Hello,

We sell grooming sets through three pharmacy chains and want a new fingernail clipper that catches its own clippings. Many of our buyers are over sixty. They complain of weak clippers, and of bits of nail on the bathroom floor.

A tough thumbnail takes about 250 N at the cutting edge. A thumb press of 40 N should be enough for that, including after the clipper has been washed and dried many times. Some people will squeeze with 100 N, and that must not break it. It should take nails up to 1.5 mm thick, and cut at least 10 mm at a time, to a rounded shape. The user should also be able to smooth the nail afterwards without a second tool.

Emptying should need no tool and a pull of 5 to 15 N, so that it neither sticks nor comes open in a bag. When not in use, the clipper must fit the pocket of our travel pouch, 100 x 35 x 25 mm, and must not rattle or unfold there. Please keep it under 80 g. It lives in damp bathrooms and gets rinsed under the tap.

Each chain wants its own mark on the clipper, about 10 x 5 mm. The mark must change between batches without touching the expensive tools.

We expect to sell 200,000 a year and need a factory cost of no more than 2 euros. Our maker is an ordinary small-metalware firm. It has turning, moulding, forging, presswork, grinding, wire forming, die casting, sintering and heat treatment in house or close by. Plating, anodising, painting and printing are done locally, and standard hardware comes from catalogues.

Please send us a proposal.

Kind regards,
Purchasing, grooming sets

## Design

**What 40 N of thumb has to do**

The edge needs 250 N and the thumb gives 40 N, so the clipper must multiply force by more than 6 after friction and springs have taken their share. I aim for about 11 before those losses. The second load case is the 100 N squeeze, which may mark the clipper but not break it.

**Two sprung leaves and a lever, not pliers**

Pliers are the simple alternative. In a 100 mm pocket, with the pivot 13 mm behind the edge and the hand pressing 15 mm from the end, they give 72/13 = 5.5 to 1. That needs 45 N before any friction, so they lose.

A short cam on a long lever does better. Two steel leaves, joined at the tail, carry the edges. A post passes up through both, and a lever turns on a cross pin at its top. The lever's heel pushes the upper leaf down while the post pulls the lower one up. The leaves are also the return spring.

**A heel close to the pin**

The thumb presses 58.5 mm from the pin. The heel is a 4 mm radius that starts 3.7 mm from the pin, and its arm grows to 4.2 mm as the jaws shut. That gives 58.5/4.2 = 13.9 to 1 at the leaf. The edge lies 11 mm further from the tail than the heel does, which costs about a fifth and leaves 11 to 1 at the edge.

Both leaves are 2.3 mm thick. Holding them shut takes roughly 75 N at the post, or 5 to 6 N of thumb. Stiffness goes with the cube of thickness, so 3 mm leaves would more than double that and use up the margin on thumb force.

**Edges that meet along their whole length**

The edge is concave, with a 25 mm radius over a 12 mm chord, and the jaws open 2.2 mm. Each lip is bent 42° toward the other, and its front is ground at 80° to the leaf, which leaves a 38° wedge. The edges meet on flats 0.05 mm wide.

The upper leaf swings down from the tail, so its edge moves forward by about 0.1 mm as it closes. I set it back by that amount, so that the edges line up when shut.

**Post and cross pin**

With 40 N of thumb the heel presses with 557 N, and the post carries 557 − 40 = 517 N. The 4 mm post has 4.4 mm² left beside its cross hole, so it sees about 118 MPa.

The pin is 2 mm in diameter and spans a 4.6 mm fork. Treated as a simple beam, it bends at about 430 MPa, a third of what a hardened dowel yields at. A catalogue dowel 14 mm long does the job, so there is no pin to make.

**Lying quiet in the pouch**

For stowing, the lever flips over its pin, swings half a turn about the post and lies flat along the clipper. A separate latch would add a piece. Instead, the lever's flat face and its front facet both lie 2 mm from the pin, and the upper leaf is formed 0.7° further than it sits. It then presses the lever with an estimated 15 N in either position. The nose corner reaches almost 3 mm from the pin, so the lever snaps over centre, and the facet holds it raised at 38° for cutting.

**A case that is also the handle**

A hinged flap could hold the clippings, but it needs a hinge and a catch. One moulded channel that slides on from the tail does the same work and gives the fingers something to hold. Its walls stand 0.15 mm off the lower leaf on each side. Rails hook over that leaf with 0.3 mm of play, and the rear pair also closes the sides beside the upper leaf's narrow tail.

A tongue 1.2 mm thick carries a pip that drops 0.5 mm into a hole in the leaf tails. At an estimated 9 N/mm the tongue presses with 4.5 N. On the pip's 50° back, with friction, that takes a pull of about 8 N.

The 80 g limit settles the material. Zinc is six times as dense as ABS, and a cast case of this shape would go well past the limit. A toothed steel plate, glued flush under the floor, smooths the nail.

**Made 200,000 times a year for 2 euros**

- **Leaves:** stainless 420, blanked from coil, formed, trimmed and pierced. Their tails are spot welded, which saves a rivet. The pair is then hardened and ground as one. This asks for a single thickness and inside lip radii of twice that thickness. The ramp leaves 10.5 mm of flat for the weld.
- **Post:** stainless 420, cold headed from wire, cross drilled and hardened. Turning would cut most of an 8.5 mm bar into chips.
- **Lever:** zinc, die cast and plated with nickel and chrome. A folded steel lever uses less metal, but the casting brings fork, heel, grip pad and badge seat out of one tool. It has a flat parting and 2° of draft. Both cheeks are reamed in line to 1.98 mm, to grip the pin.
- **Badge:** aluminium, 0.3 mm thick, blanked and anodised. As a separate piece it lets each chain have its mark without a change to the lever's die.
- **Case:** black ABS, injection moulded in one piece. Openings in the floor below the rails and tongue let the core reach them, so the mould needs no slides.
- **File:** stainless 420 strip, blanked, struck in a toothed die, trimmed and hardened.

**Order of assembly**

1. Weld the leaves, then harden and grind the pair.
2. Oil the jaws and the place where the heel bears.
3. Push the post up through both leaves.
4. Glue the badge into the lever.
5. Squeeze the leaves, set the fork over the post and press the pin through.
6. Glue the file into the case.
7. Slide the case on from the tail until it clicks.
8. Make a test cut and stow the lever.

**Check against the brief**

The longer lever, a stronger pin or narrower fork, a stop for the jaws and the bumps under the case's rails, all called for below, have still to be drawn into the model that follows. They hold up its release, as they alter the tools for lever, leaves and case.

- **40 N of thumb for 250 N at the edge:** met only when oiled, at an estimated 35 N. With a dry heel I expect 43 to 46 N, so the target is **missed** once washing has removed the oil. The heel cannot move closer to the pin under this hump, so the lever must carry the thumb 10 mm further back: 46 x 58.5/68.5 = 39.3 N. The surface of hump and arm has to be reworked for that length, so that the sides still take their 0.4 mm round. That margin is thinner than my guess at the dry friction, so the press must be measured on washed and dried clippers. The clipper stays 90 mm long.
- **100 N squeeze:** to be tested. The post sees about 295 MPa and the pin under 1,100 MPa, against the 1,300 MPa or so at which the pin yields. The notch at the post's cross hole is not in that figure and has still to be worked out. The longer lever raises this to about 350 and 1,270 MPa, which is about where the pin yields, so the pin must be thicker or the fork narrower, and then be tested with that lever. The zinc at the heel and at the inner edges of the cheeks will yield locally, and the rim of the upper leaf's post hole may too. The tail weld and the leaves just ahead of it are in the load path as well and need their own tests.
- **Nails to 1.5 mm, cut of 10 mm, rounded:** met, with a 2.2 mm opening and a 12 mm concave edge.
- **Smoothing without a second tool:** met by the file.
- **Catching clippings:** to be tested. The side gaps are a few tenths of a millimetre, but nothing is sealed and the mouth stays open at rest.
- **Pull of 5 to 15 N:** about 8 N worked out; to be tested.
- **Pocket of 100 x 35 x 25 mm:** met, at 90 x 27.5 x 19.3 mm.
- **No rattle or unfolding:** to be tested for the lever, **missed** by the case. The preload hangs on a bend of 0.7°, so the first pieces from the die must be measured. The case also has 0.3 mm of play under its rails, which lets it rattle. Low bumps under the front rails must take that up; their height has to be tried out, as their drag adds to the pull.
- **Under 80 g:** met, at about 70 g, or 73 g with the longer lever.
- **Damp and rinsing:** stainless steel, plated zinc, anodised aluminium and ABS suit it; to be tested.
- **Changeable mark of 10 x 5 mm:** met, on a 12 x 7.4 mm badge.
- **2 euros:** not costed; the maker's prices for pieces, plating and assembly must be added up before release. The welded tail, bought pin, slide-free mould and one-shot lever serve it.

Three more weak spots stay open. The edges are the only stop when the jaws shut. With the longer lever, a 100 N squeeze puts up to 1,290 N on their 0.6 mm² of flat, some 2,100 MPa. That is past the yield of hardened 420, so the leaves need a stop behind the edges. The heel will burnish with use and may wear through to bare zinc; if repeated wet cuts show that, it needs a steel face. The case's flanks are up to 4 mm thick in places and may sink a little; if they do, the pockets must reach further forward.

design.py (build123d, millimetres) builds the pieces and their assembly, and ends with product, the parts list, where each made piece names the folder of its shop programs. Its other words: bodies: what moves as one, the first standing still; joins: how the copies of a body hold; joints: a tree, each at 0 in the pose drawn; after: joints that move first; holds_by: the pair that keeps a setting, or hand, or load; lifted: off the floor for this move; stops: copies that meet at the end of a range; followers: pushed along until they touch; order: each copy with the way it comes from, and how far; show: about six seconds of the product at work; comes_out: pulls right out; flexes: a piece that bends as the hinge; limbs: a latch, tab or flap that bends as part of its piece; yearly: how many are made in a year; spec: the ratings, loads, sizes and flows of such a product.

FILE: design.py
"""Lever nail clipper with a slide-on catcher case. The post stands on the z axis and the jaws point to +y."""
from math import cos, degrees, radians, sin, sqrt, tan

from build123d import *


# Leaves
LEAF_T = 2.3  # 520 MPa at the knee while a fingernail is cut
LEAF_W, LEAF_EDGE_R, EDGE_W, EDGE_R = 13.8, 0.5, 12, 25  # the outer face is polished round along its sides
EDGE_Y, SHOULDER_Y = 6.7, 4.3  # middle of the concave edge; where the jaw reaches its full width
SWING = 0.1  # the upper edge stands back by as much as it moves ahead when the jaws shut
UPPER_NECK, LOWER_NECK, NECK_L, NECK_R = -25, -53, 4, 3  # where each leaf narrows to a tail; the upper one passes between the case's rails
TAIL_Y, TAIL_R, TAIL_HOLE = -61, 5.4, 3.6  # the hole pilots the leaves in the welder and takes the case's pip
BEVEL, WEDGE = 80, 38  # the ground front face from the plane of the leaf, and from the lip's inner face
LIP_ANGLE, LIP_R, LIP_H = BEVEL - WEDGE, 2 * LEAF_T, 2
LAND = 0.05  # what is left of the flat that levels the lip; the edges meet on it along their whole length
JAW_GAP = 2.2
RAMP_FRONT, RAMP_REAR, RAMP_R = -10, -47, 20  # the upper leaf falls to the lower one, and leaves 10.5 flat for the weld
RAMP_FREE = 0.7  # degrees that the upper leaf is bent further than it sits, 15 N on the post once the pin's play is taken up
RAMP_H = 2 * LIP_H + JAW_GAP
TRIM = 2  # stock round a formed leaf
UPPER_HOLE = 5.2
LOWER_HOLE = 4.3

# Post and cross pin
POST_D, POST_CHAMFER = 4, 0.3
POST_HEAD_D, POST_HEAD_H, POST_RIM, POST_FILLET = 8.5, 1.7, 0.5, 0.2
POST_TOP, POST_HOLE = 2, 2.15  # height above the pin's axis, and the cross hole
PIN_D, PIN_L, PIN_END_R = 2, 14, 0.6  # dowel pin ISO 8734, m6
PIN_HOLE = 1.98  # both cheeks are reamed in line, so that both grip the pin and share its load

# Lever: the cross pin lies over its origin, and its flat face on z = 0
LEVER_W, LEVER_END, NOSE_W, NOSE_Y, NOSE_R = 13.6, -66.5, 12.7, 2.5, 0.9
FLARE, FLARE_R = (-3.5, -1.4), 4  # from the arm's width to the nose's
FORK_W, FORK_Y, FORK_R = 4.6, -2.85, 2
PIN_H, FACET_ANGLE = 2, 38  # flat face and front facet lie equally far from the pin
LEVER_PARTING, LEVER_DRAFT, LEVER_EDGE_R = 0.8, 2, 0.6
HEEL_ARM, HEEL_R = 3.7, 4  # so far from the pin the facet rolls into the heel, a cam that runs up to the ridge
SIDE_R, BLEND_R = 0.4, 0.3
# Sections of hump and arm: y, height, width of the top, its crown, crease to the flank in degrees, height of the side
LEVER_ROWS = [(3, 8.2, 2.4, 0.02, 20, 5.6), (-4, 6.65, 5.4, 0.03, 30, 3.7), (-11, 5.4, 8.5, 0.1, 33, 2.9),
              (-18, 4.8, 9.4, 0.45, 15, 2.3), (-26, 4.5, 9.4, 0.8, 0, 1.9), (-36, 4.2, 9.4, 0.8, 0, 1.7),
              (-46, 3.9, 9.4, 0.75, 0, 1.5), (-57, 3.3, 9.4, 0.6, 0, 1.3), (-67, 2.7, 9.4, 0.45, 0, 1.2)]
BADGE = (7.4, 12, 0.3, 0.25, 2.2)  # width, length, bow of the sides, bow of the ends, corner radius
BADGE_Y, BADGE_PLAY, FRAME_W = -17.3, 0.2, 1.1
BADGE_T, FRAME_H, FRAME_DEPTH, FRAME_DRAFT = 0.3, 5.9, 0.6, 6
PAD_Y, PAD_R, PAD_TIP = -60.1, 5.9, (2.4, 12.3)  # centre and radius of its round end; where its tip begins
PAD_H, PAD_SLOPE, PAD_DRAFT = 3.4, 2.8, 8
DOTS, DOT_D, DOT_H, DOT_PITCH, DOTS_Y = (3, 3), 2.5, 0.5, 3.1, -56.4
THUMB_Y, THUMB_DEPTH, THUMB_RADII = -58.5, 0.5, (20, 18)  # hollow in the face that is up when cutting

# Case: in the product's frame
CASE_FRONT, RING_Y, RING_R = 6.6, -68.75, 13.75
WAIST, FLANK_ANGLE = (9.85, -11), 7.7  # the flank runs from the waist into the tail ring at this angle
TIP = (7.95, 6.8)  # blunt enough for the melt to fill it
CASE_H, CASE_PARTING, CASE_DRAFT, TIP_R, TIP_LEAN = 11.8, 8.5, 1, 3, 4
CHANNEL_W, CHANNEL_DRAFT = 14.1, 0.5  # at the floor; no clipping passes between wall and leaf
RIM_X, RIM_R = 7.7, 0.5  # where the flat rim of a wall ends, and the round on its inner edge
FLOOR_T, PLAY, CORNER_R = 1.8, 0.3, 0.35  # the lower leaf lies on the floor; the play is under rails and deck
FLOOR_Y, FLOOR_R, FLOOR_LEAD = -5.5, 1.5, (2, 0.9)  # the floor ends in a ramped lip behind the post's head
RAIL_X, RAIL_LEAD = 5.6, (4, 1.5)  # the rails hook over the lower leaf; length and rise of the ramp under their noses
# Rails: y and height at each end, and how far the nose is swept back; the rear pair walls in the clippings beside the upper leaf's tail
FRONT_RAIL, REAR_RAIL = ((4.5, 2.1), (-14, 1.5), 0.5), ((UPPER_NECK - PLAY, 4.4), (-46, 1.2), NECK_L)
DECK_T, DECK_Y, DECK_LEAD = 1.2, (-57.5, -71.3), (1.1, 0.6)  # thickness, front edge and its lead-in
SLOT_X, SLOT_W, SLOT_END = 3.9, 1.2, -70
PIP_H, PIP_LEAD, PIP_HOLD = 0.8, 30, 50  # it sits on the rim of the tail hole; slopes of its front and back, for about 8 N to pull it off
WINDOW = [(4.7, -70.2), (4.7, -64), (5.8, -62.2), (5.8, -56.8)]  # its shoulders stop the leaf tails
POCKET, POCKET_H, POCKET_R = [(8.4, -69.4), (11.4, -69.4), (9.5, -43), (8.2, -43)], 9, 0.6  # cores out the flank
RIB_T, RIB_PITCH, RIB_STEP, RIB_ROOT, RIB_R = 1.7, 3.8, 2.5, 8.2, 0.6  # finger ribs under the tail
FILE = (13.2, 45, 0.9, 0.1, 2)  # as BADGE
FILE_Y, FILE_T, FILE_PLAY, GLUE = -32.8, 0.5, 0.25, 0.1
TOOTH_H, TOOTH_PITCH, TOOTH_ANGLE, TEETH = 0.1, 0.2, 15, 180

# Heights in the product
LOWER_Z = FLOOR_T
JOINT_Z = LOWER_Z + LEAF_T
UPPER_Z = JOINT_Z + RAMP_H
LEVER_Z = UPPER_Z + LEAF_T
PIN_Z = LEVER_Z + PIN_H
FILE_H = FILE_T + TOOTH_H / 2
FILE_Z = FILE_H + GLUE
RAIL_Z = JOINT_Z + PLAY
DECK_Z = JOINT_Z + LEAF_T + PLAY

EDGE_CENTRE = EDGE_Y + EDGE_R
CORNER_Y = EDGE_CENTRE - sqrt(EDGE_R**2 - (EDGE_W / 2) ** 2)
POST_HOLE_Z = PIN_Z - LOWER_Z
ON_BASE = (Align.CENTER, Align.CENTER, Align.MIN)


def both_sides(points):
    """A closed outline from the points of its +x side."""
    return [*points, *((-x, y) for x, y in reversed(points))]


def cushion(width, length, side_bow, end_bow, radius, grow=0):
    """A rectangle with bowed sides and round corners."""
    corners = both_sides([(width / 2 - side_bow + grow, way * (length / 2 - end_bow + grow)) for way in (1, -1)])
    with BuildSketch() as outline:
        with BuildLine():
            for k, bow in enumerate((side_bow, end_bow) * 2):
                SagittaArc(corners[k], corners[(k + 1) % 4], bow)
        make_face()
        fillet(outline.vertices(), radius + grow)
    return outline.sketch


def drafted(sketch, height, angle=CASE_DRAFT):
    """A prism on a level sketch, whose sides lean in as they rise."""
    with BuildPart() as prism:
        extrude(sketch, amount=height, dir=(0, 0, 1))
        draft(prism.faces().filter_by(Axis.Z, reverse=True), Plane.XY.offset(sketch.center().Z), angle)
    return prism.part


def formed_sheet(ramp, centre):
    """A leaf before it is trimmed: inner face on z = 0, lip turned down along the arc of the edge, about that centre."""
    lip = radians(LIP_ANGLE)
    reach = LIP_R * sin(lip) + (LIP_H - LIP_R * (1 - cos(lip))) / tan(lip) + LAND
    end = (TAIL_Y - TAIL_R - 2 * TRIM, -ramp)
    with BuildPart() as sheet:
        with BuildSketch(Plane.YZ.shift_origin((0, centre, 0))):
            with BuildLine():
                flat = Line((centre + TRIM, 0), (EDGE_R + reach, 0))
                bend = JernArc(flat @ 1, flat % 1, LIP_R, LIP_ANGLE)
                PolarLine(bend @ 1, 2 * TRIM, direction=bend % 1)
                offset(amount=LEAF_T, side=Side.RIGHT)
            make_face()
        revolve(axis=Axis((0, centre, 0), (0, 0, 1)))
        with BuildSketch(Plane.YZ):
            with BuildLine():
                if ramp:
                    FilletPolyline((0, 0), (RAMP_FRONT, 0), (RAMP_REAR, -ramp), end, radius=RAMP_R)
                else:
                    Line((0, 0), end)
                offset(amount=LEAF_T, side=Side.RIGHT)
            make_face()
        extrude(amount=LEAF_W / 2 + 2 * TRIM, both=True)
    return sheet.part


def leaf(ramp, centre, neck, post_hole):
    with BuildPart() as part:
        add(formed_sheet(ramp, centre))
        with BuildSketch() as plan:
            Polygon(*both_sides([(TAIL_R, TAIL_Y), (TAIL_R, neck - NECK_L), (LEAF_W / 2, neck), (LEAF_W / 2, SHOULDER_Y),
                                 (EDGE_W / 2, CORNER_Y), (EDGE_W / 2, CORNER_Y + TRIM)]), align=None)
            fillet(plan.vertices().filter_by_position(Axis.Y, neck - NECK_L, neck), NECK_R)
            with Locations((0, TAIL_Y)):
                Circle(TAIL_R)
        extrude(amount=2 * RAMP_H, both=True, mode=Mode.INTERSECT)
        with BuildSketch(Plane.YZ.shift_origin((0, centre, -LIP_H))):  # the ground land and front face
            front = EDGE_R + RAMP_H / tan(radians(BEVEL))
            Polygon((0, -RAMP_H), (front, -RAMP_H), (front, 0), (EDGE_R, 0), (front, RAMP_H), (0, RAMP_H), align=None)
        revolve(axis=Axis((0, centre, 0), (0, 0, 1)), mode=Mode.SUBTRACT)
        Hole(post_hole / 2)
        outer = [edge for face in part.faces() if face.normal_at().Z > 0.5 for edge in face.edges()]
        fillet([edge for edge in outer if outer.count(edge) == 1 and edge.center().Y < SHOULDER_Y], LEAF_EDGE_R)
        with Locations((0, TAIL_Y)):
            Hole(TAIL_HOLE / 2)
    return part.part


def make_upper_leaf():
    return leaf(RAMP_H, EDGE_CENTRE - SWING, UPPER_NECK, UPPER_HOLE)


def make_lower_leaf():
    return leaf(0, EDGE_CENTRE, LOWER_NECK, LOWER_HOLE)


def post_section():
    r, top, head = POST_D / 2, POST_HOLE_Z + POST_TOP, POST_HEAD_D / 2
    with BuildSketch() as section:
        with BuildLine():
            Polyline((head, -POST_RIM), (head, 0), (r, 0), (r, top - POST_CHAMFER), (r - POST_CHAMFER, top), (0, top), (0, -POST_HEAD_H))
            TangentArc((0, -POST_HEAD_H), (head, -POST_RIM), tangent=(1, 0))
        make_face()
        fillet(section.vertices().sort_by_distance((r, 0))[0], POST_FILLET)
    return section.sketch


def make_post():
    with BuildPart() as post:
        with BuildSketch(Plane.XZ):
            add(post_section())
        revolve(axis=Axis.Z)
        with Locations(Plane.YZ.shift_origin((0, 0, POST_HOLE_Z))):
            Hole(POST_HOLE / 2)
    return post.part


def make_cross_pin():
    with BuildPart() as pin:
        Cylinder(PIN_D / 2, PIN_L)
        fillet(pin.edges().filter_by(GeomType.CIRCLE), PIN_END_R)
    return pin.part


def cast_lever():
    half = LEVER_W / 2
    pad = Plane((0, PAD_Y, PAD_H)).rotated((PAD_SLOPE, 0, 0))
    rim = Plane((0, BADGE_Y, FRAME_H))
    with BuildPart() as lever:
        # Faceted hump that flows into the crowned arm
        for y, height, top_w, crown, crease, side_h in LEVER_ROWS:
            with BuildSketch(Plane.XZ.offset(-y)):
                with BuildLine():
                    top = ThreePointArc((-top_w / 2, height - crown), (0, height), (top_w / 2, height - crown))
                    flank = TangentArc(top @ 1, (half + 0.2, side_h), tangent=(top % 1).rotate(Axis.Z, -crease))
                    mirror(flank, Plane.YZ)
                    Polyline(both_sides([(half + 0.2, side_h), (half + 0.2, -1)]))
                make_face()
        loft()
        with BuildSketch(Plane.YZ.shift_origin((0, 0, PIN_H))):  # front facet and heel
            with BuildLine(Plane.XY.rotated((0, 0, -FACET_ANGLE))):
                facet = Line((2 * NOSE_Y, PIN_H), (-HEEL_ARM, PIN_H))
                heel = JernArc(facet @ 1, facet % 1, HEEL_R, FACET_ANGLE)
                Polyline(heel @ 1, (0, LEVER_W), facet @ 0)
            make_face()
        extrude(amount=LEVER_W, both=True, mode=Mode.SUBTRACT)

        # Forked outline, drafted both ways from the parting
        with BuildPart(mode=Mode.INTERSECT) as blank:
            with BuildSketch(Plane.XY.offset(LEVER_PARTING), mode=Mode.PRIVATE) as plan:
                Polygon(*both_sides([(half, LEVER_END + half), (half, FLARE[0]), (NOSE_W / 2, FLARE[1]), (NOSE_W / 2, NOSE_Y)]), align=None)
                with Locations((0, LEVER_END + half)):
                    Circle(half)
                fillet(plan.vertices().filter_by_position(Axis.Y, *FLARE), FLARE_R)
                with Locations((0, NOSE_Y)):
                    RectangleRounded(FORK_W, 2 * (NOSE_Y - FORK_Y), FORK_R, mode=Mode.SUBTRACT)
                fillet(plan.vertices().group_by(Axis.Y)[-1], NOSE_R)
            add(drafted(plan.sketch, LEVER_ROWS[0][1], LEVER_DRAFT))
            add(drafted(plan.sketch, -LEVER_PARTING, -LEVER_DRAFT))
            fillet(blank.edges().group_by(Axis.Z)[0], LEVER_EDGE_R)
        fillet(lever.edges(Select.NEW), SIDE_R)

        # Teardrop pad with nine dots
        with BuildSketch(pad):
            with BuildLine():
                end = CenterArc((0, 0), PAD_R, 180, 180)
                side = TangentArc(end @ 1, PAD_TIP, tangent=end % 1)
                TangentArc(PAD_TIP, (-PAD_TIP[0], PAD_TIP[1]), tangent=side % 1)
                mirror(side, Plane.YZ)
            make_face()
        extrude(amount=-2, taper=-PAD_DRAFT)
        fillet(lever.faces().filter_by(pad)[0].edges(), BLEND_R)
        dome = (DOT_D**2 / 4 + DOT_H**2) / (2 * DOT_H)
        with Locations(pad * Pos(0, DOTS_Y - PAD_Y, DOT_H - dome)), GridLocations(DOT_PITCH, DOT_PITCH, *DOTS):
            Sphere(dome)

        # Frame and seat of the badge
        add(drafted(rim * cushion(*BADGE, grow=FRAME_W), -FRAME_H / 2, FRAME_DRAFT))
        with BuildSketch(rim):
            add(cushion(*BADGE, grow=BADGE_PLAY))
        extrude(amount=-FRAME_DEPTH, mode=Mode.SUBTRACT)
        fillet(lever.faces().filter_by(rim).sort_by(Axis.Z)[-1].edges(), BLEND_R)

        # Hollow for the thumb
        with Locations((0, THUMB_Y, THUMB_DEPTH - sum(THUMB_RADII))):
            Torus(*THUMB_RADII, rotation=(0, 90, 0), mode=Mode.SUBTRACT)
    return lever.part


def make_lever():
    with BuildPart() as lever:
        add(cast_lever())
        with Locations(Plane.YZ.shift_origin((0, 0, PIN_H))):
            Hole(PIN_HOLE / 2)
    return lever.part


def make_badge():
    with BuildPart() as badge:
        with BuildSketch():
            add(cushion(*BADGE))
        extrude(amount=BADGE_T)
    return badge.part


def case_section(half):
    """Across the case where it is 2 x half wide: the flank bulges from a flat rim and tucks in toward the base."""
    bulge, lean = half - RIM_X, tan(radians(1.5 * CASE_DRAFT))
    upper, lower = 0.6 * (CASE_H - CASE_PARTING), 0.8 * CASE_PARTING
    base = half - 0.2 * bulge - 0.2
    with BuildSketch() as section:
        with BuildLine():
            Bezier((half, CASE_PARTING), (half - lean * upper, CASE_PARTING + upper), (RIM_X + 0.5 * bulge, CASE_H), (RIM_X, CASE_H))
            Bezier((half, CASE_PARTING), (half - lean * lower, CASE_PARTING - lower), (base + 0.12 * bulge, 0), (base, 0))
            Polyline((RIM_X, CASE_H), (0, CASE_H), (0, 0), (base, 0))
        make_face()
    return section.sketch


def case_channel():
    """The room for the leaves, open to the top and the front."""
    length, drop = FLOOR_LEAD
    with BuildSketch(Plane.XY.offset(FLOOR_T)) as floor:
        SlotCenterPoint((0, 0), (0, RING_Y), CHANNEL_W)
    with BuildPart() as channel:
        add(drafted(floor.sketch, CASE_H, -CHANNEL_DRAFT))
        fillet(channel.edges().group_by(Axis.Z)[0], (CHANNEL_W - LEAF_W) / 2)
        with BuildSketch(Plane.YZ.shift_origin((0, FLOOR_Y, FLOOR_T))):
            Polygon((-length, 0), (length / 2, -1.5 * drop), (length / 2, 0), align=None)
        extrude(amount=RAIL_X, both=True)
    return channel.part


def underpass(sketch, z, front, lead, angle=CHANNEL_DRAFT):
    """The opening under a rail or the deck, whose underside lies at z and ramps up to its front edge."""
    length, rise = lead
    with BuildPart() as opening:
        add(drafted(sketch, z + rise + 2, angle))
        with BuildSketch(Plane.YZ):
            Polygon((RING_Y - RING_R, z), (front - length, z), (front, z + rise), (RING_R, z + rise),
                    (RING_R, CASE_H), (RING_Y - RING_R, CASE_H), align=None)
        extrude(amount=RING_R, both=True, mode=Mode.SUBTRACT)
    return opening.part


def case_hollows():
    """All that is open to the underside, so that the mould needs no slides."""
    below, lean = Plane.XY.offset(-1), tan(radians(CASE_DRAFT))
    inner, mouth = RAIL_X - PLAY, CHANNEL_W / 2 + 0.12
    (nose, _), (front_end, _), _ = FRONT_RAIL
    (rear_nose, _), (rear_end, _), _ = REAR_RAIL
    with BuildSketch(below) as opening:  # round the post's head and under the front rails
        Polygon(*both_sides([(inner, FLOOR_Y), (inner, front_end - PLAY), (mouth, front_end - PLAY), (mouth, 2 * CASE_FRONT)]), align=None)
        fillet(opening.vertices().group_by(Axis.Y)[1], FLOOR_R)
        fillet(opening.vertices().group_by(Axis.Y)[0], PLAY / 2)
    with BuildSketch(below) as slit, Locations((inner, rear_end - PLAY)):  # under a rear rail
        RectangleRounded(mouth - inner, rear_nose - rear_end + 2 * PLAY, PLAY / 2, align=Align.MIN)
    with BuildSketch(below) as window:  # under the tongue
        Polygon(*both_sides(WINDOW), align=None)
        fillet(window.vertices(), CORNER_R)
    with BuildSketch(below) as pocket:
        Polygon(*POCKET, align=None)
        fillet(pocket.vertices(), POCKET_R)
    with BuildSketch(Plane.XY.offset(RIB_ROOT)) as relief:  # keeps the ribs back from the ring's opening
        with Locations((0, RING_Y)):
            Circle(RIM_X)
        split(bisect_by=Plane.XZ.offset(1 - DECK_Y[1]))

    with BuildPart() as hollows:
        add(drafted(pocket.sketch, POCKET_H + 1))
        fillet(hollows.edges().group_by(Axis.Z)[-1], CORNER_R)
        add(underpass(slit.sketch, RAIL_Z, rear_nose, RAIL_LEAD))
        mirror(about=Plane.YZ)
        add(underpass(opening.sketch, RAIL_Z, nose, RAIL_LEAD))
        add(underpass(window.sketch, DECK_Z, DECK_Y[0], DECK_LEAD, CASE_DRAFT))
        add(drafted(relief.sketch, -RIB_ROOT))
        with BuildSketch(Plane.YZ) as comb:  # leaves two ribs that step up to the tail
            end = RING_Y - RING_R - 2
            Polygon(*[(DECK_Y[1] + (DECK_Z - z) * lean, z) for z in (-1, RIB_ROOT)], (end, RIB_ROOT), (end, -1), align=None)
            with Locations([(DECK_Y[1] - k * RIB_PITCH + RIB_T / 2, k * RIB_STEP) for k in (1, 2)]):
                Trapezoid(RIB_T, RIB_ROOT, 90 + CASE_DRAFT, align=ON_BASE[1:], mode=Mode.SUBTRACT)
            fillet(comb.vertices().filter_by_position(Axis.Y, 1, RIB_ROOT + 1), RIB_R)
        extrude(amount=RING_R + 2, both=True)
        with BuildSketch(Plane((0, FILE_Y, FILE_Z))):
            add(cushion(*FILE, grow=FILE_PLAY))
        extrude(amount=-1)
    return hollows.part


def rails(front, back, sweep):
    """A pair, each on its wall, before their noses are ramped."""
    with BuildPart() as pair:
        with BuildSketch(Plane.XY.offset(RAIL_Z), mode=Mode.PRIVATE) as plan:
            Polygon((RAIL_X, back[0]), (RIM_X, back[0]), (RIM_X, front[0]), (CHANNEL_W / 2, front[0]), (RAIL_X, front[0] - sweep), align=None)
        add(drafted(plan.sketch, front[1] + 1, CHANNEL_DRAFT))
        with BuildSketch(Plane.YZ.shift_origin((0, 0, RAIL_Z))):
            Polygon((back[0] - 1, -1), (front[0] + 1, -1), (front[0] + 1, front[1]), (back[0] - 1, back[1]), align=None)
        extrude(amount=RING_R, mode=Mode.INTERSECT)
        mirror(about=Plane.YZ)
    return pair.part

def make_case():
    ring = CenterArc((0, RING_Y), RING_R, 0, FLANK_ANGLE)
    flank = TangentArc(ring @ 1, WAIST, tangent=ring % 1)
    side = ring + flank + TangentArc(WAIST, TIP, tangent=flank % 1)
    with BuildPart() as case:
        # Flaring flanks and the round tail
        for k in range(17):
            point = side @ (k / 16) ** 2
            with BuildSketch(Plane.XZ.offset(-point.Y)):
                add(case_section(point.X))
                mirror(about=Plane.YZ)
        loft()
        with BuildSketch(Plane.XZ.offset(-RING_Y)):
            add(case_section(RING_R))
        revolve(axis=Axis((0, RING_Y, 0), (0, 0, -1)), revolution_arc=180)
        add(case_channel(), mode=Mode.SUBTRACT)
        fillet([e for e in case.edges(Select.NEW) if e.center().Z > CASE_H - 0.01], RIM_R)
        with BuildSketch(Plane.YZ) as profile:  # rounded tips
            back, heights = RING_Y - RING_R - 1, (-0.5, CASE_PARTING, CASE_H + 0.5)
            front = [(CASE_FRONT - abs(z - CASE_PARTING) * tan(radians(TIP_LEAN)), z) for z in heights]
            Polygon(*front, (back, heights[-1]), (back, heights[0]), align=None)
            fillet(profile.vertices().sort_by(Axis.X)[2:4], TIP_R)
        extrude(amount=RING_R + 1, both=True, mode=Mode.INTERSECT)

        # Deck over the leaf tails, and rails over the lower leaf
        with BuildSketch(Plane.XY.offset(DECK_Z + DECK_T)):
            Polygon(*both_sides([(RIM_X, DECK_Y[1] - 0.5), (RIM_X, DECK_Y[0])]), align=None)
        extrude(amount=-DECK_Z, taper=-CASE_DRAFT)
        fillet([e for e in case.edges(Select.NEW) if e.center().Z > DECK_Z], CORNER_R)
        add([rails(*FRONT_RAIL), rails(*REAR_RAIL)])
        add(case_hollows(), mode=Mode.SUBTRACT)

        # Two slots free the tongue, whose pip snaps into the hole in the leaf tails
        with BuildSketch(Plane.XY.offset(DECK_Z)), Locations((-SLOT_X, DECK_Y[0]), (SLOT_X, DECK_Y[0])):
            SlotOverall(2 * (DECK_Y[0] - SLOT_END), SLOT_W, rotation=90)
        extrude(amount=DECK_T, mode=Mode.SUBTRACT)
        for z in (DECK_Z - PIP_H, DECK_Z):
            ahead, behind = (TAIL_HOLE / 2 + (z - DECK_Z + PLAY) / tan(radians(slope)) for slope in (PIP_LEAD, PIP_HOLD))
            with BuildSketch(Plane((0, TAIL_Y + (ahead - behind) / 2, z))):
                Circle((ahead + behind) / 2)
        loft()
    return case.part

def struck_sheet():
    """The file before it is trimmed: slanted teeth, which rise as far above the strip as they sink into it, between plain ends."""
    teeth = [((k - TEETH) * TOOTH_PITCH / 2, FILE_T - (-1) ** k * TOOTH_H / 2) for k in range(2 * TEETH + 1)]
    plain = both_sides([(teeth[-1][0] + TOOTH_PITCH / 4, FILE_T), (FILE[1], FILE_T), (FILE[1], 0)])
    with BuildPart() as sheet:
        with BuildSketch(Plane.YZ.rotated((0, 0, TOOTH_ANGLE))):
            Polygon(*teeth, *plain, align=None)
        extrude(amount=2 * FILE[0], both=True)
    return sheet.part


def make_file():
    """Teeth on top; it is glued in face down."""
    with BuildPart() as file:
        with BuildSketch():
            add(cushion(*FILE))
        extrude(amount=2 * FILE_T)
        add(struck_sheet(), mode=Mode.INTERSECT)
    return file.part


if __name__ == "__main__":
    assembly = Compound(children=[
        Location((0, 0, JOINT_Z), (0, 180, 0)) * make_lower_leaf(),  # Lower leaf-1
        Location((0, 0, UPPER_Z)) * make_upper_leaf(),  # Upper leaf-1
        Location((0, 0, LOWER_Z)) * make_post(),  # Post-1
        Location((0, 0, LEVER_Z)) * make_lever(),  # Lever-1
        Location((0, 0, PIN_Z), (0, 90, 0)) * make_cross_pin(),  # Cross pin-1
        Location((0, BADGE_Y, LEVER_Z + FRAME_H - FRAME_DEPTH)) * make_badge(),  # Badge-1
        Location() * make_case(),  # Case-1
        Location((0, FILE_Y, FILE_H), (0, 180, 0)) * make_file(),  # File-1
    ])

RAISED, SHUT = 180 - FACET_ANGLE, 168.2  # angles of the lever
JAW_L = EDGE_Y - TAIL_Y
JAW_SHUT = round(degrees(JAW_GAP / JAW_L), 2)  # the upper leaf has bent so far when the edges meet
NAIL_N, THUMB_N = 250, 40  # to cut a fingernail, at the edge and on the lever
product = {
    "name": "Nail clipper with catcher case",
    "yearly": 200000,
    "pieces": {
        "Lower leaf": {"folder": "lower_leaf", "material": "stainless steel 420", "finish": "polished stainless steel"},
        "Upper leaf": {"folder": "upper_leaf", "material": "stainless steel 420", "finish": "polished stainless steel"},
        "Post": {"folder": "post", "material": "stainless steel 420", "finish": "stainless steel"},
        "Lever": {"folder": "lever", "material": "zinc", "finish": "chrome"},
        "Cross pin": {"bought": "dowel pin ISO 8734 2 m6 x 14, hardened stainless C1", "material": "stainless steel 420", "finish": "stainless steel"},
        "Badge": {"folder": "badge", "material": "aluminium 1050-H14", "finish": "#d9c8b2 anodised aluminium"},
        "Case": {"folder": "case", "material": "ABS", "finish": "black plastic"},
        "File": {"folder": "file", "material": "stainless steel 420", "finish": "stainless steel"},
    },
    "bodies": {
        "jaws": ["Lower leaf-1"],
        "upper leaf": ["Upper leaf-1"],
        "post": ["Post-1"],
        "lever": ["Lever-1", "Cross pin-1", "Badge-1"],
        "case": ["Case-1", "File-1"],
    },
    "joins": [
        ["Upper leaf-1", "Lower leaf-1", "weld"],  # a spot weld with a 6.5 nugget midway between knee and tail hole, made before hardening
        ["Cross pin-1", "Lever-1", "press"], ["Badge-1", "Lever-1", "glue"], ["File-1", "Case-1", "glue"],
    ],
    "joints": [
        {"name": "jaw", "type": "hinge", "on": "jaws", "moves": "upper leaf", "at": [0, TAIL_Y, JOINT_Z], "axis": [-1, 0, 0],
         "range": [0, JAW_SHUT], "flexes": "Upper leaf-1"},
        # Swung in the hand; the leaf's pressure on the lever keeps it where it is left
        {"name": "swivel", "type": "hinge", "on": "jaws", "moves": "post", "at": [0, 0, LOWER_Z], "axis": [0, 0, 1],
         "lifted": True, "holds_by": ["Upper leaf-1", "Lever-1"]},
        # It flips at any swivel but cuts only at 180, and the leaves' spring lets it go some degrees past either end
        {"name": "lever", "type": "hinge", "on": "post", "moves": "lever", "at": [0, 0, PIN_Z], "axis": [-1, 0, 0],
         "range": [0, SHUT], "after": {"swivel": 180}, "holds_by": ["Upper leaf-1", "Lever-1"]},
        {"name": "catcher", "type": "slide", "on": "jaws", "moves": "case", "at": [0, TAIL_Y, JOINT_Z], "axis": [0, -1, 0],
         "range": [0, 74], "comes_out": True, "holds_by": ["Case-1", "Upper leaf-1"]},  # the tongue's pip in the tail hole
    ],
    "limbs": [
        {"name": "tongue", "of": "Case-1", "box": [[-SLOT_X, SLOT_END + SLOT_W / 2, DECK_Z - 1], [SLOT_X, DECK_Y[0] + 1, DECK_Z + 2]],
         "at": [0, SLOT_END + SLOT_W / 2, DECK_Z + DECK_T / 2], "axis": [1, 0, 0], "range": [0, 4.5]},
    ],
    "followers": [
        {"joint": "jaw", "between": ["Upper leaf-1", "Lever-1"], "toward": -1},
        {"joint": "tongue", "between": ["tongue", "Upper leaf-1"], "toward": -1},
    ],
    "stops": [
        {"joint": "jaw", "at": JAW_SHUT, "between": ["Upper leaf-1", "Lower leaf-1"]},
        {"joint": "catcher", "at": 0, "between": ["Case-1", "Upper leaf-1"]},  # the window's shoulders
    ],
    "order": [
        {"put": ["Lower leaf-1"]},
        # The pair is welded, then hardened and ground as one
        {"put": ["Upper leaf-1"], "from": [0, 0, 1], "travel": 15},
        {"put": ["Post-1"], "from": [0, 0, -1], "travel": 20},
        {"group": "lever", "steps": [{"put": ["Lever-1"]}, {"put": ["Badge-1"], "from": [0, 0, 1], "travel": 5}]},
        {"put": ["@lever"], "from": [0, 0, 1], "travel": 10},
        {"put": ["Cross pin-1"], "from": [-1, 0, 0], "travel": 20},
        {"group": "case", "steps": [{"put": ["Case-1"]}, {"put": ["File-1"], "from": [0, 0, -1], "travel": 5}]},
        {"put": ["@case"], "from": [0, -1, 0], "travel": 80},
    ],
    "spec": {
        "size": [2 * RING_R, 90, None], "grams": 70,
        "work": [{"drive": "lever", "by": "finger", "out": "jaw", "travel": JAW_SHUT, "newtons": NAIL_N * JAW_L}],
        "loads": [{"joint": "lever", "newtons": THUMB_N}],
    },
    "show": [
        {"move": {"swivel": 180}, "seconds": 1},
        {"move": {"lever": RAISED}, "seconds": 1},
        {"move": {"lever": SHUT}, "seconds": 0.5},
        {"move": {"lever": RAISED}, "seconds": 0.4},
        {"move": {"lever": SHUT}, "seconds": 0.5},
        {"move": {"lever": RAISED}, "seconds": 0.4},
        {"move": {"catcher": 25}, "seconds": 0.6},
        {"move": {"catcher": 0}, "seconds": 0.6},
        {"move": {"lever": 0}, "seconds": 0.8},
        {"move": {"swivel": 0}, "seconds": 0.8},
    ],
}
